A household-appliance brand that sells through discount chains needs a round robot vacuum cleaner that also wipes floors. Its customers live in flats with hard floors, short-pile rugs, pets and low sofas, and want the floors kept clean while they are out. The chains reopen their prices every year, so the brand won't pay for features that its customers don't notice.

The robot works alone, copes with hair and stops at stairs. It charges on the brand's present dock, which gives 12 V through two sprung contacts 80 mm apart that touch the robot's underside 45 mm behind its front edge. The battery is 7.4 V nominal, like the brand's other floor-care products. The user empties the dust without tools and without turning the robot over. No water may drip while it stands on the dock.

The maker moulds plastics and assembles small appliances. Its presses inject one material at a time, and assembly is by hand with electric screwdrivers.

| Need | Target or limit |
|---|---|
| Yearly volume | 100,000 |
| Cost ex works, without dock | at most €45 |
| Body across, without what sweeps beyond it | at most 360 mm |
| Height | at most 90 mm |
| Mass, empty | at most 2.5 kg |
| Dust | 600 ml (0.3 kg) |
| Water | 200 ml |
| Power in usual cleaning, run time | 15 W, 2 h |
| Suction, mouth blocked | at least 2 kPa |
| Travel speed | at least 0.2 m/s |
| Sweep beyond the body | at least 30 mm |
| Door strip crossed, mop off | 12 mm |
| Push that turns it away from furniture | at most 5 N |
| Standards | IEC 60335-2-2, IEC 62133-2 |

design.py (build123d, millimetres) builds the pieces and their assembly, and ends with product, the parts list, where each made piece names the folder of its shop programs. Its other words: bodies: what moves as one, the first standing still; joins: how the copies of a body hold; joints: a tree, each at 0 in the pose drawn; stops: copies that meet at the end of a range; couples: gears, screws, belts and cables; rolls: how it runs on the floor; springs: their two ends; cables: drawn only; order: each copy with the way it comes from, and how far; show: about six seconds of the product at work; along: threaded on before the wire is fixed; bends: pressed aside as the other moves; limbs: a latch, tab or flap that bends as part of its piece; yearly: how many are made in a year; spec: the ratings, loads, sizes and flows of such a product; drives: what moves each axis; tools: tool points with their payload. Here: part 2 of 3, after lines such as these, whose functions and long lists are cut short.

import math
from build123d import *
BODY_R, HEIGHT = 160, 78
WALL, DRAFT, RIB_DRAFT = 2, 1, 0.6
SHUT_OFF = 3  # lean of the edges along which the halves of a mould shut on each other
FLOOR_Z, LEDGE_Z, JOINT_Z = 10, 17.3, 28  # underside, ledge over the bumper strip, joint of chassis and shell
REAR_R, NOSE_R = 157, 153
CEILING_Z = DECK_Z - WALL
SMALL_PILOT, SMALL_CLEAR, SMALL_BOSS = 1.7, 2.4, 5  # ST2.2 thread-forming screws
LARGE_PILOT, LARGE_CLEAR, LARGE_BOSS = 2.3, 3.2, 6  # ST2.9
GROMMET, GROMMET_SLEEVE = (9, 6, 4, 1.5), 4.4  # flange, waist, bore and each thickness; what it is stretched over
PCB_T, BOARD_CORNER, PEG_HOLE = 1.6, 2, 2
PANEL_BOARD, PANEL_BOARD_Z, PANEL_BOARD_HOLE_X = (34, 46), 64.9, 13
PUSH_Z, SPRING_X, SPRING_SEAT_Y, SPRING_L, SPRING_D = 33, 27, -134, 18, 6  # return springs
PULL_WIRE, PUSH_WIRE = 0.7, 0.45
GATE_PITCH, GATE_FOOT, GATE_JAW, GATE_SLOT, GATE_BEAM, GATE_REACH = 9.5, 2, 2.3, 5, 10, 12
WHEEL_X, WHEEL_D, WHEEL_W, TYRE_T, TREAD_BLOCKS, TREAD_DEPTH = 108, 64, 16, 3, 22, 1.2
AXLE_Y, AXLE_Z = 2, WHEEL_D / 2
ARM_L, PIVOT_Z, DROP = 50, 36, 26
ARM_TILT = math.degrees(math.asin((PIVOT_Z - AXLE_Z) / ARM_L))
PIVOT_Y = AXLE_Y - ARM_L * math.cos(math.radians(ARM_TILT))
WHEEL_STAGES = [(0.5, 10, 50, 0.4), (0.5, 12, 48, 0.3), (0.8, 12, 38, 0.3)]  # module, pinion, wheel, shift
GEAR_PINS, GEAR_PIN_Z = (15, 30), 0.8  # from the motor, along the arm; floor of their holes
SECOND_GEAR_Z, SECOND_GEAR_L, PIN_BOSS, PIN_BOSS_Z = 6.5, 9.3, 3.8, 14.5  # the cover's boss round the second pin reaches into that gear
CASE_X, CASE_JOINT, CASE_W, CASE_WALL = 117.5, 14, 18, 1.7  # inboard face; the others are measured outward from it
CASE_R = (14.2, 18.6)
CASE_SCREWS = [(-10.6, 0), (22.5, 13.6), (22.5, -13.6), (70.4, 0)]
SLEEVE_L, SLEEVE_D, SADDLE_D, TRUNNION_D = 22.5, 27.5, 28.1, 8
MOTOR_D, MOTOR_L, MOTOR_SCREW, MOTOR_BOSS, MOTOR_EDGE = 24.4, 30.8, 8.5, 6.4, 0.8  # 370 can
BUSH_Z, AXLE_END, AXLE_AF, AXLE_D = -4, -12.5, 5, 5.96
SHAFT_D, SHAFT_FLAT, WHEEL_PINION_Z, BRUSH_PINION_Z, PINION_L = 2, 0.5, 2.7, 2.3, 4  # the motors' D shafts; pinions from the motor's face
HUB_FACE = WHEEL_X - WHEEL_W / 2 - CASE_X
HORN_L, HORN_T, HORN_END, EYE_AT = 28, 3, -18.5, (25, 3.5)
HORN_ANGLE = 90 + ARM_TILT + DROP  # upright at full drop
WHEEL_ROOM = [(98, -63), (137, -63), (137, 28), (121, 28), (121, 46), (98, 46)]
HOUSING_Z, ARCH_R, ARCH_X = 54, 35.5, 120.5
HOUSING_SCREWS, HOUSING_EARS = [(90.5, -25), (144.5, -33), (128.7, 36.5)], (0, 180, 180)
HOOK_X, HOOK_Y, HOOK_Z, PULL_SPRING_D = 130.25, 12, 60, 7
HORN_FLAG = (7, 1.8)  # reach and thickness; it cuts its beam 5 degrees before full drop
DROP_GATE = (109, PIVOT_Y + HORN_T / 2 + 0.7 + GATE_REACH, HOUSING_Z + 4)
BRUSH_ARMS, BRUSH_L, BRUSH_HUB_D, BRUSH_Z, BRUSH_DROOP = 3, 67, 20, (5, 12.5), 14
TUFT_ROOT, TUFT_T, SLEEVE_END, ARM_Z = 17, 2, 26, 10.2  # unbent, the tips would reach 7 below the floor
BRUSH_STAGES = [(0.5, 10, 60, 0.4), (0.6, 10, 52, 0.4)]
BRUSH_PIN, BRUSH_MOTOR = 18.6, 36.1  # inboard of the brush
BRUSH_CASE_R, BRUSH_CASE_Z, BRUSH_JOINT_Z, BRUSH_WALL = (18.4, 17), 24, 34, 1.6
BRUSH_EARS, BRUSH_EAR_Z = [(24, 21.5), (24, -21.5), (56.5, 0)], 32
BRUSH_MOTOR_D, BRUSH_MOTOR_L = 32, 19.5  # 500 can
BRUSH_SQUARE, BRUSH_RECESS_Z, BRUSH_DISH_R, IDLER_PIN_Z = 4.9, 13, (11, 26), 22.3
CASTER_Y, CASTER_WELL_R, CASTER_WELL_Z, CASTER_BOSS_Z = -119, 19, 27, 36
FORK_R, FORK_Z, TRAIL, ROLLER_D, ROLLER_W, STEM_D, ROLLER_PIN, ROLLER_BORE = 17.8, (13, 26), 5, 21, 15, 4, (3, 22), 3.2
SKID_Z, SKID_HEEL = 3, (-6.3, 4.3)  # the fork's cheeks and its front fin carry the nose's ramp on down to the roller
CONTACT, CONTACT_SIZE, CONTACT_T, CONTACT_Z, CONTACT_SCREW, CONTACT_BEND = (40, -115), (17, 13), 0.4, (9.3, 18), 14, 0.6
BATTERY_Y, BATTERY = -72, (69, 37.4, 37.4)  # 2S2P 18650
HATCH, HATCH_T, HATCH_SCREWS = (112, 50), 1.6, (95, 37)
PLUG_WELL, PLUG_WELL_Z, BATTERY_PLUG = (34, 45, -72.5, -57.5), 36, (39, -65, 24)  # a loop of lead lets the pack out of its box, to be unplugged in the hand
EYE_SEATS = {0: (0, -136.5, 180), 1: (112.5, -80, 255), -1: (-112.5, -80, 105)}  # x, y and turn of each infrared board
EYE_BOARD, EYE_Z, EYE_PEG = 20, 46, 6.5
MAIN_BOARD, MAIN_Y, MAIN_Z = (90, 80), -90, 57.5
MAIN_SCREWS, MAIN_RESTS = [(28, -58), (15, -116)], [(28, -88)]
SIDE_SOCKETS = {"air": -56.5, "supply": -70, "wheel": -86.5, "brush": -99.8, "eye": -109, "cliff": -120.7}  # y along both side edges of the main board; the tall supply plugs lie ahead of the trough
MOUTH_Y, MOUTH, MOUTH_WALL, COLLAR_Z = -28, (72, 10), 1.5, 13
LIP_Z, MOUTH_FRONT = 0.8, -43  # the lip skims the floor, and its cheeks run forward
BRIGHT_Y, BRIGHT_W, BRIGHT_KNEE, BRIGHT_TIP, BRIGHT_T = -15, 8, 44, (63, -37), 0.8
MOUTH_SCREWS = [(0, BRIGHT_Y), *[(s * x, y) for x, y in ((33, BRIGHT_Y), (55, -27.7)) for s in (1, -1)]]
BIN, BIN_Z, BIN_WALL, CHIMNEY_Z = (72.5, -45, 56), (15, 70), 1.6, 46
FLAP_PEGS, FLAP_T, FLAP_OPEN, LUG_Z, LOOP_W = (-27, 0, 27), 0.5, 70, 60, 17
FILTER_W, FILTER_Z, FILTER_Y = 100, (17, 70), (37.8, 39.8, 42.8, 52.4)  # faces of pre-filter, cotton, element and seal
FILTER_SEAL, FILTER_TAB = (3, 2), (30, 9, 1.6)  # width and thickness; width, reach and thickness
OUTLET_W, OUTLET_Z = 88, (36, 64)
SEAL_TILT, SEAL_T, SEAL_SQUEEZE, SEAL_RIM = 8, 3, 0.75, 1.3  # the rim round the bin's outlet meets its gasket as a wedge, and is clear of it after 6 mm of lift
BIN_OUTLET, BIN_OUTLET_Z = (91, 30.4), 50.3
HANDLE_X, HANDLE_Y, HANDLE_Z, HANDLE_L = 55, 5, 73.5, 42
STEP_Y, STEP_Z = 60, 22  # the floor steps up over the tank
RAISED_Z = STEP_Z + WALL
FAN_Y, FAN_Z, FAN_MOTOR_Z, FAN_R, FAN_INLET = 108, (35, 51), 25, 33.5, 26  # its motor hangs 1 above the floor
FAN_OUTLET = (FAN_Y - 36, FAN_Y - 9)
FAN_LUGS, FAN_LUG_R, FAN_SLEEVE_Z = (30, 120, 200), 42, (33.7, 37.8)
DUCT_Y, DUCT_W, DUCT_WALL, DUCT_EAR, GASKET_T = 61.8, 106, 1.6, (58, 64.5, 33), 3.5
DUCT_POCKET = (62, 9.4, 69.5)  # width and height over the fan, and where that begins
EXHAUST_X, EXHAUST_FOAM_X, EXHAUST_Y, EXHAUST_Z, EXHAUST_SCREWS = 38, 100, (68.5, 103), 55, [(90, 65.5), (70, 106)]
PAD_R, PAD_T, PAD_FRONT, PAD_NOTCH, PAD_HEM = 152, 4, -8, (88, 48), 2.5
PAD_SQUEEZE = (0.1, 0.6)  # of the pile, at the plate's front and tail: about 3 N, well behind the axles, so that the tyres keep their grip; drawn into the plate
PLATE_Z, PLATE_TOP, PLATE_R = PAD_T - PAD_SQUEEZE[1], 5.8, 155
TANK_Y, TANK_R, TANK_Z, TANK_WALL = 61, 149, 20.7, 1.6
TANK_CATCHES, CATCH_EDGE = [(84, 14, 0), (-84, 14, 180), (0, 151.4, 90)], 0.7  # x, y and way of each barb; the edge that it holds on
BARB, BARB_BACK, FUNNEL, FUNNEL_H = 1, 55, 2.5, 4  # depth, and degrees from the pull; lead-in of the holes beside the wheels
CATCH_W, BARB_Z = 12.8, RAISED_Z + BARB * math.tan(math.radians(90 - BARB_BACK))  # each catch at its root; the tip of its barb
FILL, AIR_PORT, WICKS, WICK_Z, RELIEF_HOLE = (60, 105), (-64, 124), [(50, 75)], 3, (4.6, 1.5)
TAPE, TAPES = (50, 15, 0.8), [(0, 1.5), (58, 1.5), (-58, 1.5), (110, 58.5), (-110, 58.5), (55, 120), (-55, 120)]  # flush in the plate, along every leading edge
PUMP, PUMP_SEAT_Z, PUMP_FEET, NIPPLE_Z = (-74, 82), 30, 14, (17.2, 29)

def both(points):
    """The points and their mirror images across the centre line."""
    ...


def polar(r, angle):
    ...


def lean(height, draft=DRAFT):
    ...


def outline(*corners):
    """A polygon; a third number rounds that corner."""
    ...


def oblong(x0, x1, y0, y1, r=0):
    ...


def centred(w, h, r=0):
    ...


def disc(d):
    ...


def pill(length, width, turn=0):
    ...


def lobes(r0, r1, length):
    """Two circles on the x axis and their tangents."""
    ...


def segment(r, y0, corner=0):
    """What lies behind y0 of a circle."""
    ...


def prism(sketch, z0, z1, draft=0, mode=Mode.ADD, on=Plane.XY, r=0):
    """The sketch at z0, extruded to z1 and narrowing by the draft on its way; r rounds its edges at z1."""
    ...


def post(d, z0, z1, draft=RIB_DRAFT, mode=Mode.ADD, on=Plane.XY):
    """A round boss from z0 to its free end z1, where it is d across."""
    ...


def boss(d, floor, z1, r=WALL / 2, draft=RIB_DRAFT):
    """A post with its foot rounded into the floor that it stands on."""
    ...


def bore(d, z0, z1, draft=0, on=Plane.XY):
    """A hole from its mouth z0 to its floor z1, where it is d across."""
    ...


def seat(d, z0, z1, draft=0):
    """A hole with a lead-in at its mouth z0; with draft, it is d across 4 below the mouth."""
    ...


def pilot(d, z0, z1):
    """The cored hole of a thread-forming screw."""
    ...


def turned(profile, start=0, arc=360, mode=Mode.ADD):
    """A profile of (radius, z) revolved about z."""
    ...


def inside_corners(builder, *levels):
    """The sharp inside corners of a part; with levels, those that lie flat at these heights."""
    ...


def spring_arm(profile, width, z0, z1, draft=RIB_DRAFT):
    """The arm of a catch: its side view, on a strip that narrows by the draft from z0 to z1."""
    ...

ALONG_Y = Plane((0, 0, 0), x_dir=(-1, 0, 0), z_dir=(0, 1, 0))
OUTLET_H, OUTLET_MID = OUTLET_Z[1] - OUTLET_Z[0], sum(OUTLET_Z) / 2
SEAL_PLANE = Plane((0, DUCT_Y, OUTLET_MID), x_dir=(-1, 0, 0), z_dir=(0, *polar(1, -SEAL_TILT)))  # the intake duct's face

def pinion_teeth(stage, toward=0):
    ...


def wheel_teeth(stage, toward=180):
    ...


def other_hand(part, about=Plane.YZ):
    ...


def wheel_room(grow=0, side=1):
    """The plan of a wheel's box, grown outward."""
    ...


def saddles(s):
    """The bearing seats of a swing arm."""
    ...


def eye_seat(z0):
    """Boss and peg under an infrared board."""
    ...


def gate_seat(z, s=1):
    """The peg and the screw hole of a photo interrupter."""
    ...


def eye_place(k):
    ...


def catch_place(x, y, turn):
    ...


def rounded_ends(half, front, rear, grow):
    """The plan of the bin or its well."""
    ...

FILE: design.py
def make_battery_hatch():
    with BuildPart() as hatch:
        prism(centred(*HATCH, 4), 0, HATCH_T)
        with GridLocations(*HATCH_SCREWS, 2, 2):
            post(8, 0, 3.6, 0)
            bore(5, 0, 2.1)
            bore(SMALL_CLEAR, 0, 3.6)
    return hatch.part


def make_contact():
    """Charging plate: a solder tab, the plate, and a leg with a screwed foot."""
    half, t, high, r = CONTACT_SIZE[0] / 2, CONTACT_T, CONTACT_Z[1] - CONTACT_Z[0], CONTACT_BEND
    with BuildPart() as contact:
        prism(outline((-half, high), (-half, 0, r + t), (half, 0, r + t), (half, high, r), (CONTACT_SCREW + 4, high), (CONTACT_SCREW + 4, high + t),
                      (half - t, high + t, r + t), (half - t, t, r), (t - half, t, r), (t - half, high)), -CONTACT_SIZE[1] / 2, CONTACT_SIZE[1] / 2, on=Plane.XZ)
        with Locations((CONTACT_SCREW, 0)):
            bore(SMALL_CLEAR, high, high + t)
    return contact.part


# ---------------------------------------------------------------- wheel modules
# A swing arm's pieces have their origin on the pivot, x toward the axle and z outboard.
def case_outline(grow=0):
    return lobes(CASE_R[0] + grow, CASE_R[1] + grow, ARM_L)


def make_left_gear_case():
    horn = Plane.XY.rotated((0, 0, HORN_ANGLE))
    with BuildPart() as sleeve:  # the motor's sleeve is the inner journal
        with Locations(horn):
            boss(SLEEVE_D, 0, -SLEEVE_L)
        prism(case_outline(-0.02), CASE_JOINT, -SLEEVE_L, RIB_DRAFT, Mode.INTERSECT)
    with BuildPart() as case:
        prism(case_outline(), CASE_JOINT, 0, RIB_DRAFT)
        add(sleeve.part)
        root, half, (reach, thick) = CASE_R[0] - 1.5, HORN_T / 2, HORN_FLAG
        with BuildSketch(mode=Mode.PRIVATE) as blade:
            add(outline((root, half), (root, -half), (HORN_L - thick, -half, 1), (HORN_L - thick, -reach), (HORN_L, -reach), (HORN_L, half)))
            Circle(CASE_R[0] - 0.15)
            fillet([v for v in blade.vertices() if root < v.X < CASE_R[0]], WALL / 2)
        prism(blade.sketch, CASE_JOINT, HORN_END, RIB_DRAFT, on=horn)
        prism(outline((EYE_AT[0] - 4, 0), (EYE_AT[0] - 2.5, -EYE_AT[1] - 2.5, 2), (EYE_AT[0] + 2.5, -EYE_AT[1] - 2.5, 2), (EYE_AT[0] + 2.8, 0)), CASE_JOINT - 2.5, CASE_JOINT, on=horn)
        bore(2, CASE_JOINT, 0, on=horn.shift_origin(horn.from_local_coords((EYE_AT[0], -EYE_AT[1]))))
        prism(case_outline(-CASE_WALL), CASE_JOINT, WALL, RIB_DRAFT, Mode.SUBTRACT, r=CASE_WALL / 2)
        prism(disc(MOTOR_D + 0.1 + 2 * lean(SLEEVE_L, RIB_DRAFT)), -SLEEVE_L, 0, RIB_DRAFT, Mode.SUBTRACT, r=MOTOR_EDGE)
        bore(MOTOR_BOSS + 0.1, 0, WALL)
        with GridLocations(0, 2 * MOTOR_SCREW, 1, 2):
            bore(2.2, 0, WALL)
        with Locations(*CASE_SCREWS[:-1]):
            post(SMALL_BOSS - 0.2, 1, CASE_JOINT)
        with Locations(CASE_SCREWS[-1]):
            post(SMALL_BOSS, CASE_JOINT, 0)
        fillet([e for e in inside_corners(case) if e.center().X > GEAR_PINS[0] and e.bounding_box().size.Z > CASE_JOINT / 2], 0.8)
        with Locations(*CASE_SCREWS):
            pilot(SMALL_PILOT, CASE_JOINT, WALL)
        for x, d, z in zip(GEAR_PINS, (5, PIN_BOSS), (2.8, 6.3)):
            with Locations((x, 0)):
                post(d, 1, z, 0)
                bore(2, z, GEAR_PIN_Z)
        with Locations((ARM_L, 0)):
            boss(13.6, 0, BUSH_Z)
            boss(13.6, WALL, BUSH_Z + 11.2)
            seat(10.1, BUSH_Z, BUSH_Z + 4, RIB_DRAFT)
            bore(9.96, BUSH_Z + 4, BUSH_Z + 10)  # the bush is shut in between this shoulder and the wheel's hub
            bore(6.8, 0, CASE_JOINT)
    return case.part


def make_right_gear_case():
    return other_hand(make_left_gear_case(), Plane.XZ)


def make_gear_cover():
    inside = CASE_W - WALL
    with BuildPart() as cover:
        prism(case_outline(), CASE_JOINT, CASE_W, DRAFT)
        prism(case_outline(-CASE_WALL - 0.15), CASE_JOINT, CASE_JOINT - 1)  # lap
        prism(case_outline(-CASE_WALL - 1.15), CASE_JOINT - 1, inside, mode=Mode.SUBTRACT)
        with Locations((ARM_L, 0)):
            bore(2 * (CASE_R[1] - CASE_WALL), CASE_JOINT, inside)
            prism(centred(2 * CASE_R[1] - 8, 2 * CASE_R[1]).moved(Pos(4, 0)), CASE_JOINT - 1, CASE_JOINT, mode=Mode.SUBTRACT)
        with Locations(*CASE_SCREWS):
            bore(SMALL_BOSS + 0.4, CASE_JOINT - 1, CASE_JOINT)
            post(SMALL_BOSS + 1, CASE_JOINT, CASE_W, 0)
            bore(4.6, CASE_W, CASE_W - 1)
            bore(SMALL_CLEAR, CASE_W, CASE_JOINT)
        for x, d, z in zip(GEAR_PINS, (4.6, PIN_BOSS), (10.2, PIN_BOSS_Z)):
            with Locations((x, 0)):
                post(d, inside, z)
        with Locations(*[(x, 0) for x in GEAR_PINS]):
            bore(2.05, 10, CASE_W - GEAR_PIN_Z)
        with Locations((ARM_L, 0)):
            post(10.2, inside, inside - 0.6, 0)  # thrust collar of the axle's gear
            bore(AXLE_D + 0.6, inside - 0.6, inside)
            seat(4.15, inside, CASE_W)
        post(TRUNNION_D + 3, CASE_W, WHEEL_ROOM[1][0] - CASE_X - 0.3, 0)
        post(TRUNNION_D, CASE_W, CASE_W + 3.8, 0)
        bore(TRUNNION_D - 3.6, CASE_W + 3.8, CASE_W)
    return cover.part


def make_pinion():
    """Driven by the shaft's flat and held on it by retaining compound."""
    with BuildPart() as pinion:
        prism(pinion_teeth(WHEEL_STAGES[0]), 0, PINION_L)
        with BuildSketch():
            Circle(SHAFT_D / 2 + 0.02)
            split(bisect_by=Plane.YZ.offset(SHAFT_FLAT + 0.02), keep=Keep.BOTTOM)
        extrude(amount=PINION_L, mode=Mode.SUBTRACT)
    return pinion.part


def double_gear(wheel, pinion, face, length):
    with BuildPart() as gear:
        prism(wheel, 0, face)
        prism(pinion, face, length)
        bore(2.15, 0, length)
    return gear.part


def make_first_gear():
    return double_gear(wheel_teeth(WHEEL_STAGES[0]), pinion_teeth(WHEEL_STAGES[1]), 3, 7)


def make_second_gear():
    with BuildPart() as gear:
        add(double_gear(wheel_teeth(WHEEL_STAGES[1]), pinion_teeth(WHEEL_STAGES[2]), 3, SECOND_GEAR_L))
        bore(PIN_BOSS + 0.6, SECOND_GEAR_L, PIN_BOSS_Z - SECOND_GEAR_Z - 0.2)
    return gear.part


def make_axle_gear():
    with BuildPart() as gear:
        prism(wheel_teeth(WHEEL_STAGES[2]), 0, 5)
        turned([(5.2, 0), (11.5, 0), (11.4, 2.5), (5.3, 2.5)], mode=Mode.SUBTRACT)
        post(10.2, 0, -2.8, 0)
        seat(5.9, 5, -2.8)
    return gear.part


def make_axle():
    """Hexagon for the wheel, journal for the bush, knurled seat for the gear, and a tail that runs in the cover."""
    with BuildPart() as axle:
        turned([(0, BUSH_Z - 0.3), (AXLE_D / 2, BUSH_Z - 0.3), (AXLE_D / 2, 15.3), (2, 15.8), (2, CASE_W - 0.3), (1.7, CASE_W), (0, CASE_W)])
        with BuildSketch(Plane.XY.offset(AXLE_END)):
            RegularPolygon(AXLE_AF / 2, 6, major_radius=False)
        extrude(amount=BUSH_Z - AXLE_END)
        bore(3, AXLE_END, AXLE_END + 5)  # M3
        bore(2.5, AXLE_END, AXLE_END + 6.5)
    return axle.part


RIM_R = WHEEL_D / 2 - TYRE_T
RIM = [(RIM_R - 0.6, 0), (RIM_R - 0.15, 0.6), (RIM_R, WHEEL_W)]


def make_wheel_hub():
    web = AXLE_END - HUB_FACE  # the hub's z starts at its inboard face
    with BuildPart() as hub:
        turned([(0, web - 2), (4.5, web - 2), (5, 0), *RIM, (RIM_R - 1.7, WHEEL_W), (RIM_R - 1.9, 2), (7, 2), (6, web), (4.7, web),
                (4.6, BUSH_Z - HUB_FACE - 0.3), (0, BUSH_Z - HUB_FACE - 0.3)])
        with PolarLocations(0, 6):
            prism(oblong(4, RIM_R - 1, -0.7, 0.7), 1, 9, RIB_DRAFT)
        fillet(inside_corners(hub, 2), WALL / 2)
        with BuildSketch(Plane.XY.offset(web)):
            RegularPolygon(AXLE_AF / 2, 6, major_radius=False)
        extrude(amount=WHEEL_W, taper=-RIB_DRAFT, mode=Mode.SUBTRACT)
        bore(LARGE_CLEAR, 0, web)
    return hub.part


def make_tyre():
    """Three rows of blocks, the middle one staggered; it is moulded onto the hub."""
    r, row = WHEEL_D / 2, WHEEL_W / 3
    with BuildPart() as tyre:
        turned([(r - 0.7, 0), (r, 0.7), (r, WHEEL_W - 0.7), (r - 0.7, WHEEL_W), *RIM[::-1]])
        for z in (row, 2 * row):
            turned([(r - TREAD_DEPTH, z - 0.5), (r + 1, z - 0.7), (r + 1, z + 0.7), (r - TREAD_DEPTH, z + 0.5)], mode=Mode.SUBTRACT)
        for k in range(3):
            with PolarLocations(r, TREAD_BLOCKS, start_angle=(1 + k % 2) * 180 / TREAD_BLOCKS + 4):
                prism(outline((0.1 - TREAD_DEPTH, -0.8), (1, -1.3), (1, 1.3), (0.1 - TREAD_DEPTH, 0.8)), k * row, (k + 1) * row, mode=Mode.SUBTRACT)
    return tyre.part


def make_left_wheel_housing():
    axle, roof = Plane.YZ.shift_origin((0, AXLE_Y, AXLE_Z)), HOUSING_Z - WALL
    inboard = WHEEL_ROOM[0][0]
    arches = []
    for grow in (0, -WALL):
        with BuildPart() as arch:
            prism(oblong(inboard - WALL - grow, ARCH_X + grow, -2 * ARCH_R, 2 * ARCH_R), PIVOT_Z, HEIGHT, DRAFT)
            post(2 * (ARCH_R + grow), 0, BODY_R, 0, Mode.INTERSECT, axle)
            inner, outer = arch.edges().filter_by(GeomType.ELLIPSE).group_by(lambda e: e.center().X > WHEEL_X)
            fillet(inner + outer if grow else outer, 1.5 * WALL + grow)
        arches.append(arch.part)
    with BuildPart() as housing:
        prism(wheel_room(WALL), PIVOT_Z, HOUSING_Z, DRAFT)
        add(arches[0])
        fillet(inside_corners(housing), WALL / 2)
        for (x, y), turn in zip(HOUSING_SCREWS, HOUSING_EARS):
            with Locations(Pos(x, y) * Rot(0, 0, turn)):
                prism(outline((-4.4, -4.4, 4.3), (6.8, -4.4), (6.8, 4.4), (-4.4, 4.4, 4.3)), PIVOT_Z, PIVOT_Z + 3.5, DRAFT)
                bore(LARGE_BOSS + 0.3, PIVOT_Z, PIVOT_Z + 1.5)
                bore(LARGE_CLEAR, PIVOT_Z, PIVOT_Z + 3.5)
        x, y, _ = EYE_SEATS[1]  # bracket of the side sensor
        prism(outline((x - 7, WHEEL_ROOM[0][1] - 1), (x - 7, y - 9.5, 3), (x + 4, y - 9.5, 3), (x + 4, WHEEL_ROOM[0][1] - 1)), PIVOT_Z, PIVOT_Z + WALL)
        prism(oblong(x - 0.9, x + 0.9, y + 1, WHEEL_ROOM[0][1] - 1), PIVOT_Z, EYE_Z - 3, RIB_DRAFT)
        with Locations(eye_place(1)):
            eye_seat(PIVOT_Z + 1)
        prism(wheel_room(), PIVOT_Z, roof, DRAFT, Mode.SUBTRACT, r=WALL / 2)
        add(arches[1], mode=Mode.SUBTRACT)
        saddles(1)
        prism(oblong(CASE_X + HORN_END - 0.3, CASE_X + CASE_JOINT + 0.3, WHEEL_ROOM[0][1] + 0.5, PIVOT_Y + HORN_T / 2), roof - WALL / 2, HOUSING_Z, mode=Mode.SUBTRACT)  # the horn's slot
        with Locations((CASE_X + CASE_JOINT, AXLE_Y)):
            prism(centred(6, 3), roof, AXLE_Z + CASE_R[1])  # upper stop
        with Locations(DROP_GATE[:2]):
            with GridLocations(GATE_PITCH, 0, 2, 1):
                post(SMALL_BOSS - 0.4, HOUSING_Z - 1, DROP_GATE[2])
            gate_seat(DROP_GATE[2])
        with Locations((HOOK_X, HOOK_Y)):  # the spring's hook, with a window under its nose
            prism(oblong(-1.8, 1.8, 0, 3.6, 1), HOUSING_Z, HOOK_Z + 3, RIB_DRAFT)
            prism(oblong(-0.8, 0.8, -5, 1), HOUSING_Z, HOOK_Z - PULL_SPRING_D / 2 - 0.5, RIB_DRAFT)
            prism(oblong(-1, 1, 2, 5.6), HOOK_Z + 1.2, HOOK_Z + 3)
            prism(oblong(-1.5, 1.5, 3.6, 6.6), roof, HOUSING_Z, mode=Mode.SUBTRACT)
    return housing.part


def make_right_wheel_housing():
    return other_hand(make_left_wheel_housing())


# ---------------------------------------------------------------- side brushes and caster
def brush_outline(grow=0):
    return lobes(BRUSH_CASE_R[0] + grow, BRUSH_CASE_R[1] + grow, BRUSH_MOTOR)


def brush_ears(z0, z1):
    for (x, y), turn in zip(BRUSH_EARS, (-90, 90, 180)):
        with Locations(Pos(x, y) * Rot(0, 0, turn)):
            prism(outline((-3, -3, 2.9), (4.6, -3), (4.6, 3), (-3, 3, 2.9)), z0, z1)
            bore(SMALL_CLEAR, z0, z1)


def make_brush_case():
    floor = BRUSH_CASE_Z + BRUSH_WALL
    with BuildPart() as case:
        prism(brush_outline(), BRUSH_JOINT_Z, BRUSH_CASE_Z, RIB_DRAFT, r=1.5 * BRUSH_WALL)
        brush_ears(BRUSH_EAR_Z, BRUSH_JOINT_Z)
        prism(brush_outline(-BRUSH_WALL), BRUSH_JOINT_Z, floor, RIB_DRAFT, Mode.SUBTRACT, r=BRUSH_WALL / 2)
        post(10.4, floor + 0.4, BRUSH_RECESS_Z + WALL + 1)  # plain bearing of the brush's shaft
        bore(7.2, floor + 0.4, BRUSH_RECESS_Z, RIB_DRAFT)
        with Locations((BRUSH_PIN, 0)):
            post(4.4, floor, floor + 0.2, 0)
            post(5, BRUSH_CASE_Z, IDLER_PIN_Z - 1.2, 0)
            bore(2, floor + 0.2, IDLER_PIN_Z)
        fillet(inside_corners(case, BRUSH_CASE_Z), BRUSH_WALL / 2)
    return case.part


def make_brush_cover():
    top = BRUSH_JOINT_Z + BRUSH_WALL
    with BuildPart() as cover:
        prism(brush_outline(-BRUSH_WALL - 0.1), BRUSH_JOINT_Z - 0.9, BRUSH_JOINT_Z)  # lap
        prism(brush_outline(-BRUSH_WALL - 1.1), BRUSH_JOINT_Z - 0.9, BRUSH_JOINT_Z, mode=Mode.SUBTRACT)
        prism(brush_outline(), BRUSH_JOINT_Z, top)
        brush_ears(BRUSH_JOINT_Z, top)
        seat(5.2, BRUSH_JOINT_Z, top)
        with Locations((BRUSH_PIN, 0)):
            post(4.4, BRUSH_JOINT_Z, BRUSH_JOINT_Z - 1, 0)
            bore(2.05, BRUSH_JOINT_Z - 1, top - 0.9)
        with Locations((BRUSH_MOTOR, 0)):
            bore(MOTOR_BOSS + 0.1, top, BRUSH_JOINT_Z)
            with GridLocations(0, 2 * MOTOR_SCREW, 1, 2):
                bore(2.2, top, BRUSH_JOINT_Z)
    return cover.part


def make_brush_idler():
    """Fitted with its pinion downward."""
    return double_gear(wheel_teeth(BRUSH_STAGES[0], 0), pinion_teeth(BRUSH_STAGES[1], 180), 3, 6.8)


BRUSH_GEAR_Z = BRUSH_CASE_Z + BRUSH_WALL + 0.5
BRUSH_SOCKET_Z = BRUSH_Z[1] - 4


def make_brush_gear():
    top = BRUSH_JOINT_Z + BRUSH_WALL - 0.2
    with BuildPart() as gear:
        prism(wheel_teeth(BRUSH_STAGES[1], 0), BRUSH_GEAR_Z, BRUSH_GEAR_Z + 3)
        post(6.85, BRUSH_GEAR_Z, BRUSH_Z[1])
        post(4.9, BRUSH_GEAR_Z, top)
        prism(centred(BRUSH_SQUARE, BRUSH_SQUARE, 0.8), BRUSH_Z[1], BRUSH_SOCKET_Z, RIB_DRAFT)
        bore(2.4, top, BRUSH_Z[1] + 4.5, RIB_DRAFT)
        pilot(SMALL_PILOT, BRUSH_SOCKET_Z, BRUSH_Z[1] + 3)
    return gear.part


ARM_PLANE = Plane.XY.offset(ARM_Z).rotated((0, BRUSH_DROOP, 0))


def tuft_outline(start):
    """A bundle of nylon bristles fans out into strands."""
    strands, root, tip, parted = 4, 2.6, 5.6, SLEEVE_END + 12
    spread = [k / strands - 0.5 for k in range(strands + 1)]
    corners = [(start, -root / 2), (SLEEVE_END + 8, -root / 2)]
    for a, b in zip(spread, spread[1:]):
        corners += [(BRUSH_L, tip * a + 0.15), (BRUSH_L, tip * b - 0.15), (parted, root * b)]
    return outline(*corners[:-1], (SLEEVE_END + 8, root / 2), (start, root / 2))


def straight_tuft():
    """The bundle as it lies in the hub's mould."""
    with BuildPart() as tuft:
        prism(tuft_outline(TUFT_ROOT), -TUFT_T / 2, TUFT_T / 2, on=ARM_PLANE)
    return tuft.part


def make_bristle_tuft():
    """The bundle as the floor bends it: its last 20 mm lie flat."""
    (x0, z0), (x1, z1) = [(p.X, p.Z) for p in (ARM_PLANE.from_local_coords((TUFT_ROOT, 0, s * TUFT_T / 2)) for s in (-1, 1))]
    slope, bend = math.tan(math.radians(BRUSH_DROOP)), 70
    with BuildPart() as tuft:
        prism(outline((x0, z0), (x0 + z0 / slope, 0, bend + TUFT_T), (BRUSH_L + 1, 0), (BRUSH_L + 1, TUFT_T), (x1 + (z1 - TUFT_T) / slope, TUFT_T, bend), (x1, z1)), -5, 5, on=Plane.XZ)
        prism(tuft_outline(0), -1, ARM_Z, mode=Mode.INTERSECT)
    return tuft.part


def make_brush_hub():
    (low, high), r = BRUSH_Z, BRUSH_HUB_D / 2
    tuft = straight_tuft()
    with BuildPart() as hub:
        turned([(0, low), (r - 3.5, low, 5), (r, low + 1.8, 1.5), (r - 0.1, high - 2.5), (r - 0.3, high), (0, high)])
        with PolarLocations(0, BRUSH_ARMS):
            prism(outline((r - 3, -3), (TUFT_ROOT - 4, -2.4), (SLEEVE_END, -2.2), (SLEEVE_END, 2.2), (TUFT_ROOT - 4, 2.4), (r - 3, 3)), -1.8, 1.8, on=ARM_PLANE)
            add(tuft, mode=Mode.SUBTRACT)
        turned([(5.5, high), (5.6, high - 4), (7.7, high - 4), (7.8, high)], mode=Mode.SUBTRACT)
        prism(centred(BRUSH_SQUARE + 0.05, BRUSH_SQUARE + 0.05, 0.8), high, BRUSH_SOCKET_Z, RIB_DRAFT, Mode.SUBTRACT)
        bore(4.8, low, low + 2)
        bore(SMALL_CLEAR, low, high)
    return hub.part

def make_caster_fork():
    (low, high), axle = FORK_Z, Plane.YZ.shift_origin((0, TRAIL, ROLLER_D / 2))
    nose, (heel_y, heel_z) = 0.8 - FORK_R, SKID_HEEL
    with BuildPart() as cheeks:
        with GridLocations(ROLLER_W + 3, 0, 2, 1):
            prism(centred(2.7, 2 * FORK_R), high - WALL, SKID_Z - 1, RIB_DRAFT)
        prism(outline((nose, high), (nose, low + 2), (heel_y + 3, SKID_Z, 5), (TRAIL + 3, SKID_Z, 4), (-nose, low), (-nose, high)), -FORK_R, FORK_R, mode=Mode.INTERSECT, on=Plane.YZ)
    with BuildPart() as skids:
        prism(oblong(-1.1, 1.1, -FORK_R, heel_y + 0.2), high - WALL, SKID_Z, RIB_DRAFT)
        prism(outline((nose, high), (nose, low), (heel_y, heel_z), (0, heel_z), (0, high)), -FORK_R, FORK_R, mode=Mode.INTERSECT, on=Plane.YZ)
        add(cheeks.part)
        post(-2 * nose - 0.6, high, 0, RIB_DRAFT, Mode.INTERSECT)
    with BuildPart() as fork:
        turned([(0, low), (FORK_R, low, 0.6), (FORK_R - lean(high - low), high - 0.3, 1.5), (4, high - 0.3), (4, high), (0, high)])
        bore(2 * (FORK_R - 1.5) - 2 * lean(high - low - WALL), low, high - WALL - 0.3, DRAFT)
        add(skids.part)
        post(STEM_D + 4, high - 1, high - 3.5, 0)
        fillet(inside_corners(fork, high - WALL - 0.3), WALL / 2)
        seat(STEM_D - 0.06, high - 3.5, high)
        bore(ROLLER_PIN[0] - 0.04, -FORK_R, FORK_R, on=axle)
    return fork.part


def make_caster_roller():
    r, half = ROLLER_D / 2, ROLLER_W / 2
    with BuildPart() as roller:
        with BuildSketch(Plane.XZ):
            with BuildLine():
                ThreePointArc((r - 2.4, -half), (r, 0), (r - 2.4, half))
                Polyline((r - 2.4, half), (r - 3.8, half), (r - 4, 1), (3.5, 1), (3.3, half), (ROLLER_BORE / 2, half), (ROLLER_BORE / 2, -half), (3.3, -half), (3.5, -1), (r - 4, -1), (r - 3.8, -half), (r - 2.4, -half))
            make_face()
        revolve(axis=Axis.Z)
    return roller.part


STEM_Z, STEM_TOP = FORK_Z[1] - 3.5, CASTER_BOSS_Z + 3
STEM_GROOVE, RING = (CASTER_BOSS_Z, CASTER_BOSS_Z + 1.1), (3.2, 0.8)  # bore and cord of the O-ring


def make_caster_stem():
    """An O-ring in its groove springs out over the chassis's boss and retains it, sealing nothing; the caster pulls out for cleaning."""
    r, (low, high), neck = STEM_D / 2, STEM_GROOVE, RING[0] / 2
    with BuildPart() as stem:
        turned([(0, STEM_Z - 1.2), (3.2, STEM_Z - 1.2, 0.4), (3.2, STEM_Z), (r, STEM_Z), (r, low), (neck, low), (neck, high), (r, high), (r, STEM_TOP - 0.4), (r - 0.4, STEM_TOP), (0, STEM_TOP)])
    return stem.part


def make_caster_pin():
    """Its last end is knurled to bite in the fork."""
    return dowel(*ROLLER_PIN)


# ---------------------------------------------------------------- air path
def bright_outline():
    slope = math.atan2(BRIGHT_Y - BRIGHT_TIP[1], BRIGHT_TIP[0] - BRIGHT_KNEE)
    half, (x, y) = BRIGHT_W / 2, BRIGHT_TIP
    knee, across = half * math.tan(slope / 2), (half * math.sin(slope), half * math.cos(slope))
    left = [(BRIGHT_KNEE + knee, BRIGHT_Y + half, 4), (x + across[0], y + across[1], 3.5), (x - across[0], y - across[1], 1), (BRIGHT_KNEE - knee, BRIGHT_Y - half, 1)]
    return outline(*left, *[(-u, v, r) for u, v, r in left[::-1]])


def make_mouth_strip():
    with BuildPart() as strip:
        prism(bright_outline(), 0, BRIGHT_T)
        with Locations(*MOUTH_SCREWS):
            bore(SMALL_CLEAR, 0, BRIGHT_T)
    return strip.part


MOUTH_FLANGE_Z = FLOOR_Z - 1.5


def make_mouth():
    (w, d), front = MOUTH, MOUTH_FRONT - MOUTH_Y
    with BuildPart() as lip:
        prism(outline((-w / 2 - 2, front), (-w / 2, front), (-w / 2, d / 2, 2), (w / 2, d / 2, 2), (w / 2, front), (w / 2 + 2, front), (w / 2 + 2, d / 2 + 1.8, 3), (-w / 2 - 2, d / 2 + 1.8, 3)),
              MOUTH_FLANGE_Z, LIP_Z, 2)
        prism(outline((front - 1, MOUTH_FLANGE_Z + 0.3), (-d / 2, LIP_Z - 0.3), (front - 1, LIP_Z - 0.3)), -w, w, mode=Mode.SUBTRACT, on=Plane.YZ)  # the cheeks ride up over an edge
    with BuildPart() as mouth:
        prism(bright_outline(), MOUTH_FLANGE_Z, FLOOR_Z)
        with Locations((0, MOUTH_Y)):
            prism(oblong(-w / 2 - 3, w / 2 + 3, front - 1, d / 2 + 5, 1.5), MOUTH_FLANGE_Z, FLOOR_Z)
            prism(centred(w + 2 * MOUTH_WALL, d + 2 * MOUTH_WALL, 3.5), FLOOR_Z, COLLAR_Z)
            add(lip.part)
            prism(centred(w, d, 2), MOUTH_FLANGE_Z, COLLAR_Z, mode=Mode.SUBTRACT)
        with Locations(*MOUTH_SCREWS):
            bore(4.5, MOUTH_FLANGE_Z, FLOOR_Z)
    return mouth.part


def frame(outer, inner, thick):
    """A die-cut gasket."""
    with BuildPart() as gasket:
        prism(outer, 0, thick)
        prism(inner, 0, thick, mode=Mode.SUBTRACT)
    return gasket.part


def pad(shape, thick):
    with BuildPart() as sheet:
        prism(shape, 0, thick)
    return sheet.part


def washer(outer, inner, thick):
    with BuildPart() as ring:
        Cylinder(outer / 2, thick, align=(Align.CENTER, Align.CENTER, Align.MIN))
        bore(inner, 0, thick)
    return ring.part


def make_inlet_gasket():
    return frame(centred(MOUTH[0] + 8, MOUTH[1] + 8, 5), centred(MOUTH[0] + 2, MOUTH[1] + 2, 2), 3)


FILTER_H, FILTER_MID = FILTER_Z[1] - FILTER_Z[0], sum(FILTER_Z) / 2
FILTER_SEAT = Pos(0, FILTER_Y[0], FILTER_Z[0]) * Rot(-RIB_DRAFT, 0, 0)  # the stack leans with the bin's rear wall


def make_outlet_gasket():
    return frame(centred(OUTLET_W + 14, OUTLET_H + 7, 4), centred(OUTLET_W, OUTLET_H, 3), SEAL_T)


def make_filter_seal():
    wide, thick = FILTER_SEAL
    return frame(centred(FILTER_W, FILTER_H, 2), centred(FILTER_W - 2 * wide, FILTER_H - 2 * wide, 1), thick)


def make_filter_cotton():
    return pad(centred(FILTER_W, FILTER_H, 2), 3)


def make_fan_gasket():
    return washer(FAN_INLET + 14, FAN_INLET + 2, GASKET_T)


def make_felt_washer():
    return washer(14, 6.6, 1.5)


def make_battery_pad():
    return pad(centred(56, 30, 3), 3)


def make_exhaust_foam():
    foot, half = (EXHAUST_Y[1] - EXHAUST_Y[0] - 3) / 2, (EXHAUST_Z - RAISED_Z - 1) / 2
    head = foot - lean(2 * half, SHUT_OFF) + 0.5  # it narrows with its duct
    return pad(outline((-foot, -half, 1), (foot, -half, 1), (head, half, 1), (-head, half, 1)), 10)


def bin_outline(grow=0):
    return rounded_ends(*BIN, grow)


FLAP_Y = MOUTH_Y - MOUTH[1] / 2 - 2.6


def make_bin():
    (low, high), (half, front, rear) = BIN_Z, BIN
    floor, w, d = low + BIN_WALL, *MOUTH
    with BuildPart() as rim:
        with Locations((0, 0, BIN_OUTLET_Z)):
            prism(centred(*[v + 2 * SEAL_RIM for v in BIN_OUTLET], 3 + SEAL_RIM), rear - 1, DUCT_Y + 3, RIB_DRAFT, on=ALONG_Y)
        split(bisect_by=SEAL_PLANE.offset(SEAL_SQUEEZE - SEAL_T), keep=Keep.BOTTOM)
    with BuildPart() as tub:
        prism(bin_outline(), high, low, RIB_DRAFT, r=1.5 * BIN_WALL)  # the round edge leads it into the well
        add(rim.part)
        fillet(inside_corners(tub), BIN_WALL / 2)
        prism(bin_outline(-BIN_WALL), high, floor, RIB_DRAFT, Mode.SUBTRACT)
        with Locations((0, MOUTH_Y)):  # chimney over the mouth
            prism(centred(w + 2 * BIN_WALL, d + 2 * BIN_WALL, 3.6), low, CHIMNEY_Z, RIB_DRAFT)
        with Locations(*[(x, FLAP_Y) for x in FLAP_PEGS]):
            prism(oblong(-1.5, 1.5, front - FLAP_Y + 1, 2), low + 1, CHIMNEY_Z, RIB_DRAFT)
        for s in (1, -1):  # guides of the filter stack
            x, y = FILTER_W / 2 + 0.1, FILTER_Y[0]
            prism(outline(*[(s * u, v) for u, v in ((x - 4, y - 2.2), (x + 2.2, y - 2.2), (x + 2.2, rear - 1), (x, rear - 1), (x, y), (x - 4, y))]), floor - 0.2, high - 0.6, RIB_DRAFT)
        fillet([e for e in inside_corners(tub) if e.bounding_box().size.Z > 2 * BIN_WALL], 0.6 * BIN_WALL)
        fillet(inside_corners(tub, floor), BIN_WALL / 2)
        for x in FLAP_PEGS:
            with Locations((x, FLAP_Y)):
                turned([(0, CHIMNEY_Z), (1, CHIMNEY_Z), (1, CHIMNEY_Z + FLAP_T), (1.2, CHIMNEY_Z + FLAP_T + 0.2), (0.7, CHIMNEY_Z + 2), (0, CHIMNEY_Z + 2)])
        with Locations((0, MOUTH_Y)):
            prism(centred(w, d, 2), low, CHIMNEY_Z, RIB_DRAFT, Mode.SUBTRACT)
        with Locations(*both([(half, HANDLE_Y)])):  # lugs for the cover's catches
            prism(centred(2, 9.4), high, LUG_Z, RIB_DRAFT)
        with Locations(FILTER_SEAT):
            prism(oblong(-FILTER_W / 2 - 1, FILTER_W / 2 + 1, -0.5, rear - BIN_WALL - FILTER_Y[0]), -0.6, 0)
        with Locations((0, 0, BIN_OUTLET_Z)):
            prism(centred(*BIN_OUTLET, 3), DUCT_Y + 3, rear - 3, RIB_DRAFT, Mode.SUBTRACT, ALONG_Y)
    return tub.part


def loop_window(mode=Mode.ADD):
    """In each catch of the bin's cover, round the bin's lug."""
    prism(oblong(-0.3, 5, -5.6, 5.6), BIN_Z[1] + BIN_WALL, LUG_Z - 0.1, SHUT_OFF, mode)


def make_bin_cover():
    high, half = BIN_Z[1], BIN[0]
    top, pins = high + BIN_WALL, Plane.YZ.shift_origin((0, HANDLE_Y, HANDLE_Z))
    with BuildPart() as cover:
        prism(bin_outline(-BIN_WALL - 0.15), high - 2, high)  # tongue
        prism(bin_outline(-BIN_WALL - 1.35), high - 2, high, mode=Mode.SUBTRACT)
        prism(oblong(-FILTER_W / 2 - 2.6, FILTER_W / 2 + 2.6, FILTER_Y[0], BIN[2]), high - 2, high, mode=Mode.SUBTRACT)
        prism(bin_outline(), high, top)
        for s in (1, -1):
            with Locations(Pos(s * half, HANDLE_Y) * Rot(0, 0, 90 - 90 * s)):  # a loop that springs over the bin's lug; a nail lifts its tip
                prism(oblong(-1, 1.6, -LOOP_W / 2, LOOP_W / 2), high, top)
                add(spring_arm([(0.3, high), (1.6, high), (1.45, LUG_Z - 3.5), (1.1, LUG_Z - 3.5), (0.4, LUG_Z - 1.5)], LOOP_W, high, LUG_Z - 3.5))
                loop_window(Mode.SUBTRACT)
            for x in (HANDLE_X - 4.2, HANDLE_X + 4.2):
                prism(outline((-3.5, top - HANDLE_Z), (3.5, top - HANDLE_Z), (2, 2, 1.5), (-2, 2, 1.5)), s * x - 1.5, s * x + 1.5, on=pins)
        bore(1.5, -half, half, on=pins)
    return cover.part


def make_bin_handle():
    """A bail with its pivots on the x axis; it folds toward the rear."""
    x, half = HANDLE_X, 2.5
    with BuildPart() as handle:
        prism(outline((x + half, 0), (x + half, HANDLE_L, 14), (-x - half, HANDLE_L, 14), (-x - half, 0), (half - x, 0), (half - x, HANDLE_L - 8, 8), (x - half, HANDLE_L - 8, 8), (x - half, 0)), -1.9, 1.1)
        for s in (1, -1):
            post(3.7, s * x - half, s * x + half, 0, on=Plane.YZ)
        bore(1.65, -2 * x, 2 * x, on=Plane.YZ)
    return handle.part


def make_bin_flap():
    w, d = MOUTH
    with BuildPart() as flap:
        prism(oblong(-w / 2 - 1.3, w / 2 + 1.3, -3.3, MOUTH_Y + d / 2 + 1.3 - FLAP_Y, 2), 0, FLAP_T)
        with Locations(*[(x, 0) for x in FLAP_PEGS]):
            bore(1.8, 0, FLAP_T)
    return flap.part


def make_pre_filter():
    with BuildPart() as screen:
        with BuildSketch():
            RectangleRounded(FILTER_W, FILTER_H, 2)
            with GridLocations(3.8, 14.8, 24, 3):
                Rectangle(2.4, 13.2, mode=Mode.SUBTRACT)
        extrude(amount=FILTER_Y[1] - FILTER_Y[0])
        chamfer(screen.faces().sort_by(Axis.Z)[0].outer_wire().edges(), 0.6)  # clears the round corners of the bin's guides
        wide, reach, thick = FILTER_TAB  # a finger draws it out by this tab, which frees the stack
        prism(oblong(-wide / 2, wide / 2, FILTER_H / 2 - 0.8 - thick, FILTER_H / 2 - 0.8), 0, -reach, DRAFT)
        for s in (1, -1):  # wedges that bear on the bin's guides and press the stack on its seal
            foot, head = 2 - FILTER_H / 2, FILTER_H / 2 - 2
            prism(outline((foot, 0.5), (foot, -lean(2, 2 * RIB_DRAFT)), (head, -lean(FILTER_H - 2, 2 * RIB_DRAFT)), (head, 0.5)), s * (FILTER_W / 2 - 2.5), s * (FILTER_W / 2 - 1), on=Plane.YZ)
    return screen.part


def duct_face(back):
    return Plane(SEAL_PLANE.origin + Vector(0, back, 0), x_dir=SEAL_PLANE.x_dir, z_dir=SEAL_PLANE.z_dir)


def duct_body(grow):
    """The intake's passage, grown by a wall: a funnel from the bin's outlet to a flat pocket over the fan's eye."""
    (w, h, start), top = DUCT_POCKET, OUTLET_Z[1]
    rows = [(start + 0.9 * grow, w, top - h, top - 0.2), (FAN_Y + FAN_INLET / 2 + 6 + grow, w - 18, top - h + 0.6, top - 0.8)]
    with BuildPart() as body:
        with BuildSketch(duct_face(1.4 * grow)):
            RectangleRounded(OUTLET_W + 2 * grow, (OUTLET_H + 2 * grow) / math.cos(math.radians(SEAL_TILT)), 3 + grow)
        for y, wide, z0, z1 in rows:
            with BuildSketch(ALONG_Y.offset(y)):
                with Locations((0, (z0 + z1) / 2)):
                    RectangleRounded(wide + 2 * grow, z1 - z0 + 2 * grow, 3 + grow)
        loft(ruled=True)
        fillet(body.faces().sort_by(Axis.Y)[-1].edges(), DUCT_WALL / 2 + grow)
    return body.part


def make_intake_duct():
    outside, inside = duct_body(DUCT_WALL), duct_body(0)
    with BuildPart() as duct:
        prism(oblong(-DUCT_W / 2, DUCT_W / 2, RAISED_Z + 1, CEILING_Z - 0.3, 2), BIN[2], FAN_Y, on=ALONG_Y)
        split(bisect_by=duct_face(0), keep=Keep.TOP)
        split(bisect_by=duct_face(1.4 * DUCT_WALL), keep=Keep.BOTTOM)
        add(outside)
        fillet(inside_corners(duct).filter_by(Axis.X).sort_by(Axis.Z)[-1], WALL / 2)
        add(inside, mode=Mode.SUBTRACT)
        x, y, z = DUCT_EAR
        for s in (1, -1):
            prism(oblong(s * (x - 3) - 7, s * (x - 3) + 7, z, z + 2), DUCT_Y - 1.4, y + 3.3, RIB_DRAFT, on=ALONG_Y)
        with Locations(*both([(x, y + 2)])):
            prism(pill(4 + SMALL_CLEAR, SMALL_CLEAR, 90), z - 1, z + 3, mode=Mode.SUBTRACT)
        with Locations((0, FAN_Y)):
            bore(FAN_INLET + 2, FAN_Z[1], OUTLET_Z[1] - DUCT_POCKET[1] / 2)
    return duct.part


def exhaust_inlet(mode=Mode.ADD):
    """The notch that drops over the fan's outlet."""
    top = FAN_Z[1] + 0.3
    prism(oblong(EXHAUST_X - 3, EXHAUST_X + 7, EXHAUST_Y[0] + DUCT_WALL, FAN_OUTLET[1] + 0.3 + lean(top - RAISED_Z, SHUT_OFF)), RAISED_Z, top, SHUT_OFF, mode)


def make_exhaust_duct():
    (front, rear), t, end = EXHAUST_Y, DUCT_WALL, REAR_R - WALL - 0.8
    with BuildPart() as duct:
        prism(oblong(EXHAUST_X, BODY_R, front, rear, 2.6 + t), RAISED_Z, EXHAUST_Z, SHUT_OFF, r=1.5 * t)
        post(2 * (end - 0.4), RAISED_Z, EXHAUST_Z, RIB_DRAFT, Mode.INTERSECT)
        for (x, y), turn in zip(EXHAUST_SCREWS, (90, -90)):
            with Locations(Pos(x, y) * Rot(0, 0, turn)):
                prism(outline((-4.3, -4.3, 4.2), (5, -4.3), (5, 4.3), (-4.3, 4.3, 4.2)), RAISED_Z, PUMP_SEAT_Z + 2, DRAFT)
                bore(SMALL_BOSS + 0.3, RAISED_Z, PUMP_SEAT_Z, RIB_DRAFT)  # fits over the chassis's boss
                bore(SMALL_CLEAR, PUMP_SEAT_Z, PUMP_SEAT_Z + 2)
        prism(oblong(EXHAUST_X + t, BODY_R, front + t, rear - t, 2.6), RAISED_Z, EXHAUST_Z - t, SHUT_OFF, Mode.SUBTRACT, r=t / 2)
        exhaust_inlet(Mode.SUBTRACT)
    return duct.part


# ---------------------------------------------------------------- mop
def pad_outline(r, inset=0):
    x, y = PAD_NOTCH[0] - inset, PAD_NOTCH[1] + inset
    with BuildSketch() as shape:
        add(segment(r - inset, y))
        add(oblong(-x, x, PAD_FRONT + inset, y))
        fillet([v for v in shape.vertices() if abs(v.Y - y) < 1 and abs(abs(v.X) - x) < 1], 5 + inset)
        fillet([v for v in shape.vertices() if v.Y < PAD_FRONT + inset + 1 or abs(v.Y - y) < 1 and abs(v.X) > x + 20], 5 - inset)
    return shape.sketch


SOLE = Plane((0, PAD_FRONT, PAD_T - PAD_SQUEEZE[0]), x_dir=(1, 0, 0), z_dir=(0, PAD_SQUEEZE[1] - PAD_SQUEEZE[0], PAD_R - PAD_FRONT))  # the plate's underside
TAPE_PLACES = [SOLE.location * Pos(x, y - PAD_FRONT) for x, y in TAPES]


BARB_WINDOW = CATCH_EDGE + BARB + lean(BARB_Z - PLATE_TOP, SHUT_OFF)  # the far edge of the window in the plate under each barb


def make_tank_base():
    with BuildPart() as base:
        prism(segment(TANK_R - TANK_WALL - 0.15, TANK_Y + TANK_WALL + 0.15, 3), PLATE_TOP, PLATE_TOP + 1.5)  # locates the tank's top for welding
        prism(segment(TANK_R - TANK_WALL - 1.35, TANK_Y + TANK_WALL + 1.35, 2), PLATE_TOP, PLATE_TOP + 1.5, mode=Mode.SUBTRACT)
        prism(pad_outline(PLATE_R), PLATE_Z - 1, PLATE_TOP)
        split(bisect_by=SOLE, keep=Keep.TOP)
        with Locations(*TAPE_PLACES):
            prism(centred(TAPE[0] + 0.6, TAPE[1] + 0.6), -1, TAPE[2], mode=Mode.SUBTRACT)
        with Locations(*[(x, (PAD_FRONT + STEP_Y) / 2) for x in (-72, -24, 24, 72)]):  # ribs that bear on the chassis
            prism(centred(1.3, STEP_Y - PAD_FRONT - 8), PLATE_TOP, FLOOR_Z, RIB_DRAFT)
        with Locations(*[catch_place(*catch) for catch in TANK_CATCHES]):  # each barb lets go at about 17 N
            x, z, rise = CATCH_EDGE, RAISED_Z, BARB_Z - RAISED_Z
            profile = [(-1.6, PLATE_TOP), (0.4, PLATE_TOP), (x - 0.15 * BARB, z - 0.15 * rise), (x + BARB, z + rise), (x + BARB, z + rise + 0.4), (0.2, z + 4), (-0.7, z + 4)]
            add(spring_arm(profile, CATCH_W, PLATE_TOP, z + 4, SHUT_OFF))
            prism(oblong(0.4, BARB_WINDOW, -CATCH_W / 2, CATCH_W / 2), PLATE_Z, PLATE_TOP, mode=Mode.SUBTRACT)
        with Locations(*both(WICKS)):
            post(8, PLATE_TOP, PLATE_TOP + 2.5, 0)
            bore(4.6, PLATE_Z, PLATE_TOP + 2.5)
            prism(centred(10, 1.5), PLATE_TOP, PLATE_TOP + 2.5, mode=Mode.SUBTRACT)  # lets the last water reach the wick
    return base.part


def make_tank_top():
    with BuildPart() as top:
        prism(segment(TANK_R, TANK_Y, 5), PLATE_TOP, TANK_Z, DRAFT, r=1.5 * TANK_WALL)
        prism(segment(TANK_R - TANK_WALL, TANK_Y + TANK_WALL, 3.4), PLATE_TOP, TANK_Z - TANK_WALL, DRAFT, Mode.SUBTRACT)
        with Locations((0, 105), *both([(85, 85)])):  # pillars
            post(2.6, TANK_Z - 1, PLATE_TOP)
        fillet(inside_corners(top), TANK_WALL / 2)
        with Locations((0, 135), *both([(110, 75)])):  # pads that bear on the chassis
            post(3, TANK_Z, STEP_Z, 0)
        for place, d in ((FILL, 10), (AIR_PORT, GROMMET[1])):
            with Locations(place):
                bore(d, TANK_Z, TANK_Z - TANK_WALL)
        with Locations(AIR_PORT):  # the valve's umbrella covers these
            with GridLocations(2 * RELIEF_HOLE[0], 0, 2, 1):
                bore(RELIEF_HOLE[1], TANK_Z, TANK_Z - TANK_WALL)
    return top.part


def make_tank_plug():
    with BuildPart() as plug:
        turned([(0, 1), (7.5, 1), (7.5, 0), (5.2, 0), (5.2, -3), (4.5, -4), (3.4, -4), (3.5, -0.6), (0, -0.6)])
        prism(oblong(5, 14, -3, 3, 2), 0, 1)  # pull tab
    return plug.part


def make_mop_pad():
    return pad(pad_outline(PAD_R, PAD_HEM), PAD_T)


def make_pad_binding():
    with BuildPart() as hem:
        add(frame(pad_outline(PAD_R), pad_outline(PAD_R, PAD_HEM), PLATE_Z))
        fillet(hem.edges().group_by(Axis.Z)[0], 1)
    return hem.part


# ---------------------------------------------------------------- boards and springs
MAIN_HOLES = [(x, y - MAIN_Y) for x, y in both(MAIN_SCREWS)]
PANEL_HOLES = both([(PANEL_BOARD_HOLE_X, 0)])


def board(size, holes, pegs=(), peg=PEG_HOLE):
    with BuildPart() as blank:
        prism(centred(*size, BOARD_CORNER), 0, PCB_T)
        for places, d in ((holes, SMALL_CLEAR), (pegs, peg)):
            for place in places:
                with Locations(place):
                    bore(d, 0, PCB_T)
    return blank.part


def make_main_board():
    return board(MAIN_BOARD, MAIN_HOLES, both([(39.9, SIDE_SOCKETS["supply"] - MAIN_Y)]), 3)  # pegs of the Micro-Fit sockets


def make_panel_board():
    return board(PANEL_BOARD, PANEL_HOLES)


def make_sensor_board():
    return board((EYE_BOARD, EYE_BOARD), [(0, 0)], both([(EYE_PEG, 0)]))


def arm_point(along, across, out, side=1):
    """Where a point of the swing arm lies; across is upward."""
    y, z = polar(along, -ARM_TILT), polar(across, 90 - ARM_TILT)
    return Vector(side * (CASE_X + out), PIVOT_Y + y[0] + z[0], PIVOT_Z + y[1] + z[1])


def spring_ends(side):
    eye = Vector(EYE_AT[0], -EYE_AT[1]).rotate(Axis.Z, HORN_ANGLE)
    start = arm_point(eye.X, eye.Y, HOOK_X - CASE_X, side) + Vector(0, 2.8, 0)
    return start, Vector(side * HOOK_X, HOOK_Y, start.Z)


PULL_SPRING_L = (spring_ends(1)[1] - spring_ends(1)[0]).length


def make_wheel_spring():
    return washer(PULL_SPRING_D, PULL_SPRING_D - 2 * PULL_WIRE, PULL_SPRING_L)


def make_bumper_spring():
    return washer(SPRING_D, SPRING_D - 2 * PUSH_WIRE, SPRING_L)


# ---------------------------------------------------------------- bought parts
def pan_screw(d, length, head, high, tip):
    with BuildPart() as screw:
        turned([(0, -length), (0.1 * d if tip > 1 else 0.38 * d, -length), (d / 2, tip - length), (d / 2, 0), (head / 2, 0), (head / 2, 0.55 * high), (0.32 * head, high), (0, high)])
        with PolarLocations(0, 2, angular_range=180):
            prism(centred(0.5 * head, 0.13 * head), high, 0.35 * high, mode=Mode.SUBTRACT)
    return screw.part


def dowel(d, length):
    with BuildPart() as pin:
        r, lead_in = d / 2, 0.1 * min(d, length)
        turned([(0, 0), (r - lead_in, 0), (r, lead_in), (r, length - lead_in), (r - lead_in, length), (0, length)])
    return pin.part


def grooved_pin(d, length, start, end):
    """A solid pin, swollen by three grooves from start to end."""
    with BuildPart() as pin:
        add(dowel(d, length))
        post(d + 0.1, start, end, 0)
        with PolarLocations(d / 2, 3):
            prism(outline((-0.1 * d, 0), (0.1, -0.15 * d), (0.1, 0.15 * d)), start, end, mode=Mode.SUBTRACT)
    return pin.part


def make_caster_ring():
    with BuildPart() as ring:
        Torus(sum(RING) / 2, RING[1] / 2)
    return ring.part


def motor_can(d, length):
    turned([(1.02, -length), (d / 2, -length, 0.5), (d / 2, 0, MOTOR_EDGE), (MOTOR_BOSS / 2, 0), (MOTOR_BOSS / 2, 1.4), (1.02, 1.4)])
    with GridLocations(0, 2 * MOTOR_SCREW, 1, 2):
        bore(2, 0, -3)


def make_wheel_motor():
    """With the encoder's board on its terminals and a keyed socket at +y."""
    with BuildPart() as motor:
        motor_can(MOTOR_D, MOTOR_L)
        with GridLocations(18, 0, 2, 1):
            prism(centred(0.6, 2), -MOTOR_L, -MOTOR_L - 4)
        prism(outline((-11, -11, 8), (11, -11, 8), (11, 8, 3), (5, 21), (-5, 21), (-11, 8, 3)), -MOTOR_L - 1.5, -MOTOR_L - 2.7)
        bore(4, -MOTOR_L - 1.5, -MOTOR_L - 2.7)
        prism(oblong(-4, 4, 12.8, 21), -MOTOR_L - 1.5, -MOTOR_L + 3)
    return motor.part


def motor_shaft(tail, shoulder):
    end = shoulder + PINION_L + 0.7
    post(SHAFT_D, tail, end, 0)
    prism(oblong(SHAFT_FLAT, SHAFT_D, -SHAFT_D, SHAFT_D), shoulder, end, mode=Mode.SUBTRACT)


def make_wheel_rotor():
    with BuildPart() as rotor:
        motor_shaft(-MOTOR_L - 5.7, WHEEL_PINION_Z)
        post(13, -MOTOR_L - 3.5, -MOTOR_L - 5.7, 0)  # the encoder's magnet
    return rotor.part


def make_brush_motor():
    with BuildPart() as motor:
        motor_can(BRUSH_MOTOR_D, BRUSH_MOTOR_L)
        with GridLocations(0, 8, 1, 2):
            prism(oblong(-12, -10, -0.25, 0.25), -BRUSH_MOTOR_L, -BRUSH_MOTOR_L - 2.5)
    return motor.part


def make_brush_rotor():
    with BuildPart() as rotor:
        motor_shaft(-BRUSH_MOTOR_L, BRUSH_PINION_Z)
    return rotor.part


def make_fan_case():
    low, high = FAN_Z
    with BuildPart() as case:
        for grow, mode in ((0, Mode.ADD), (-1.5, Mode.SUBTRACT)):
            with Locations((-1.5, -2.5)):
                post(2 * (FAN_R + grow), low - grow, high + grow, 0, mode)  # scroll
            prism(oblong(0, EXHAUST_X + 5, FAN_OUTLET[0] - FAN_Y - grow, FAN_OUTLET[1] - FAN_Y + grow), low - grow, high + grow, mode=mode)
            if not grow:
                with Locations(*[Rot(0, 0, a) * Pos(FAN_LUG_R, 0) for a in FAN_LUGS]):
                    prism(outline((-14, -5.5), (5.5, -5.5, 5), (5.5, 5.5, 5), (-14, 5.5)), low, low + GROMMET[3])
                    bore(GROMMET[1], low, low + GROMMET[3])
        post(30, low, FAN_MOTOR_Z, 0)  # motor and driver
        bore(3.05, low + 1.5, FAN_MOTOR_Z + 2)
        bore(FAN_INLET, high, high - 1.5)
    return case.part


def make_impeller():
    low, high, r = FAN_Z[0] + 2.2, FAN_Z[1] - 2.2, 26
    with BuildPart() as impeller:
        turned([(0, FAN_MOTOR_Z + 2.2), (1.5, FAN_MOTOR_Z + 2.2), (1.5, low), (r, low), (r, low + 1), (6, low + 1), (3, low + 6), (0, low + 6)])
        turned([(FAN_INLET / 2, high), (FAN_INLET / 2, high - 1), (r, high - 1), (r, high)])  # shroud
        with PolarLocations(0, 9):
            prism(outline((11, 0), (18, -5), (22, -13), (22.6, -12.4), (18.7, -4.4), (11.4, 0.8)), low + 1, high - 1)
    return impeller.part


def make_grommet():
    (outer, waist, hole), t = [d / 2 for d in GROMMET[:3]], GROMMET[3]
    with BuildPart() as ring:
        turned([(hole, -t, 0.3), (outer, -t, 0.6), (outer, 0, 0.6), (waist, 0), (waist, t), (outer, t, 0.6), (outer, 2 * t, 0.6), (hole, 2 * t, 0.3)])
    return ring.part


def make_tank_valve():
    """Its duckbill lets the pump's air in and no water out; its umbrella lifts at 5 kPa. z = 0 is the tank's top."""
    waist, hole, neck = GROMMET[1] / 2, GROMMET[2] / 2, -4.2
    with BuildPart() as valve:
        turned([(hole, 1.2, 0.3), (waist, 1.2), (6.5, 0.4), (6.5, 0), (waist, 0), (waist, -TANK_WALL), (3.7, -TANK_WALL), (waist, -3), (waist, neck - 5), (0, neck - 5), (0, neck), (hole, neck)])
        for s in (1, -1):
            prism(outline((s * waist, neck), (s * 0.4, neck - 5), (s * waist, neck - 5)), -waist, waist, mode=Mode.SUBTRACT, on=Plane.XZ)
        prism(outline((-1.4, neck), (1.4, neck), (0, neck - 4.5)), -1.4, 1.4, mode=Mode.SUBTRACT, on=Plane.XZ)
    return valve.part


PUMP_NOZZLE, PUMP_TABS = (0, 26, 15), (3, -14, 22.5)


def make_pump():
    with BuildPart() as pump:
        prism(centred(2 * PUMP_FEET + 7, 8, 3), 0, 2)
        with Locations((0, 0, 11)):
            post(19, -19, 4, 0, on=ALONG_Y)
            prism(centred(21, 21, 5), -3, 20, on=ALONG_Y)
        with Locations(*both([PUMP_TABS[:2]])):
            prism(centred(0.5, 2), 18, PUMP_TABS[2])
        with Locations((0, 0, PUMP_NOZZLE[2])):
            post(3.6, 20, PUMP_NOZZLE[1], 0, on=ALONG_Y)
        with GridLocations(2 * PUMP_FEET, 0, 2, 1):
            bore(SMALL_CLEAR, 0, 2)
    return pump.part


def make_battery():
    """Four sleeved cells with their protection board, and a three-pole Micro-Fit socket that faces up."""
    with BuildPart() as pack:
        prism(oblong(-BATTERY[1] / 2, BATTERY[1] / 2, 0, BATTERY[2], 9.2), -BATTERY[0] / 2, BATTERY[0] / 2, on=Plane.YZ)
        with Locations(Vector(BATTERY_PLUG) - Vector(0, BATTERY_Y, FLOOR_Z + HATCH_T)):
            prism(oblong(-6, 3.5, -6.3, 6.3), 0, -10)
    return pack.part
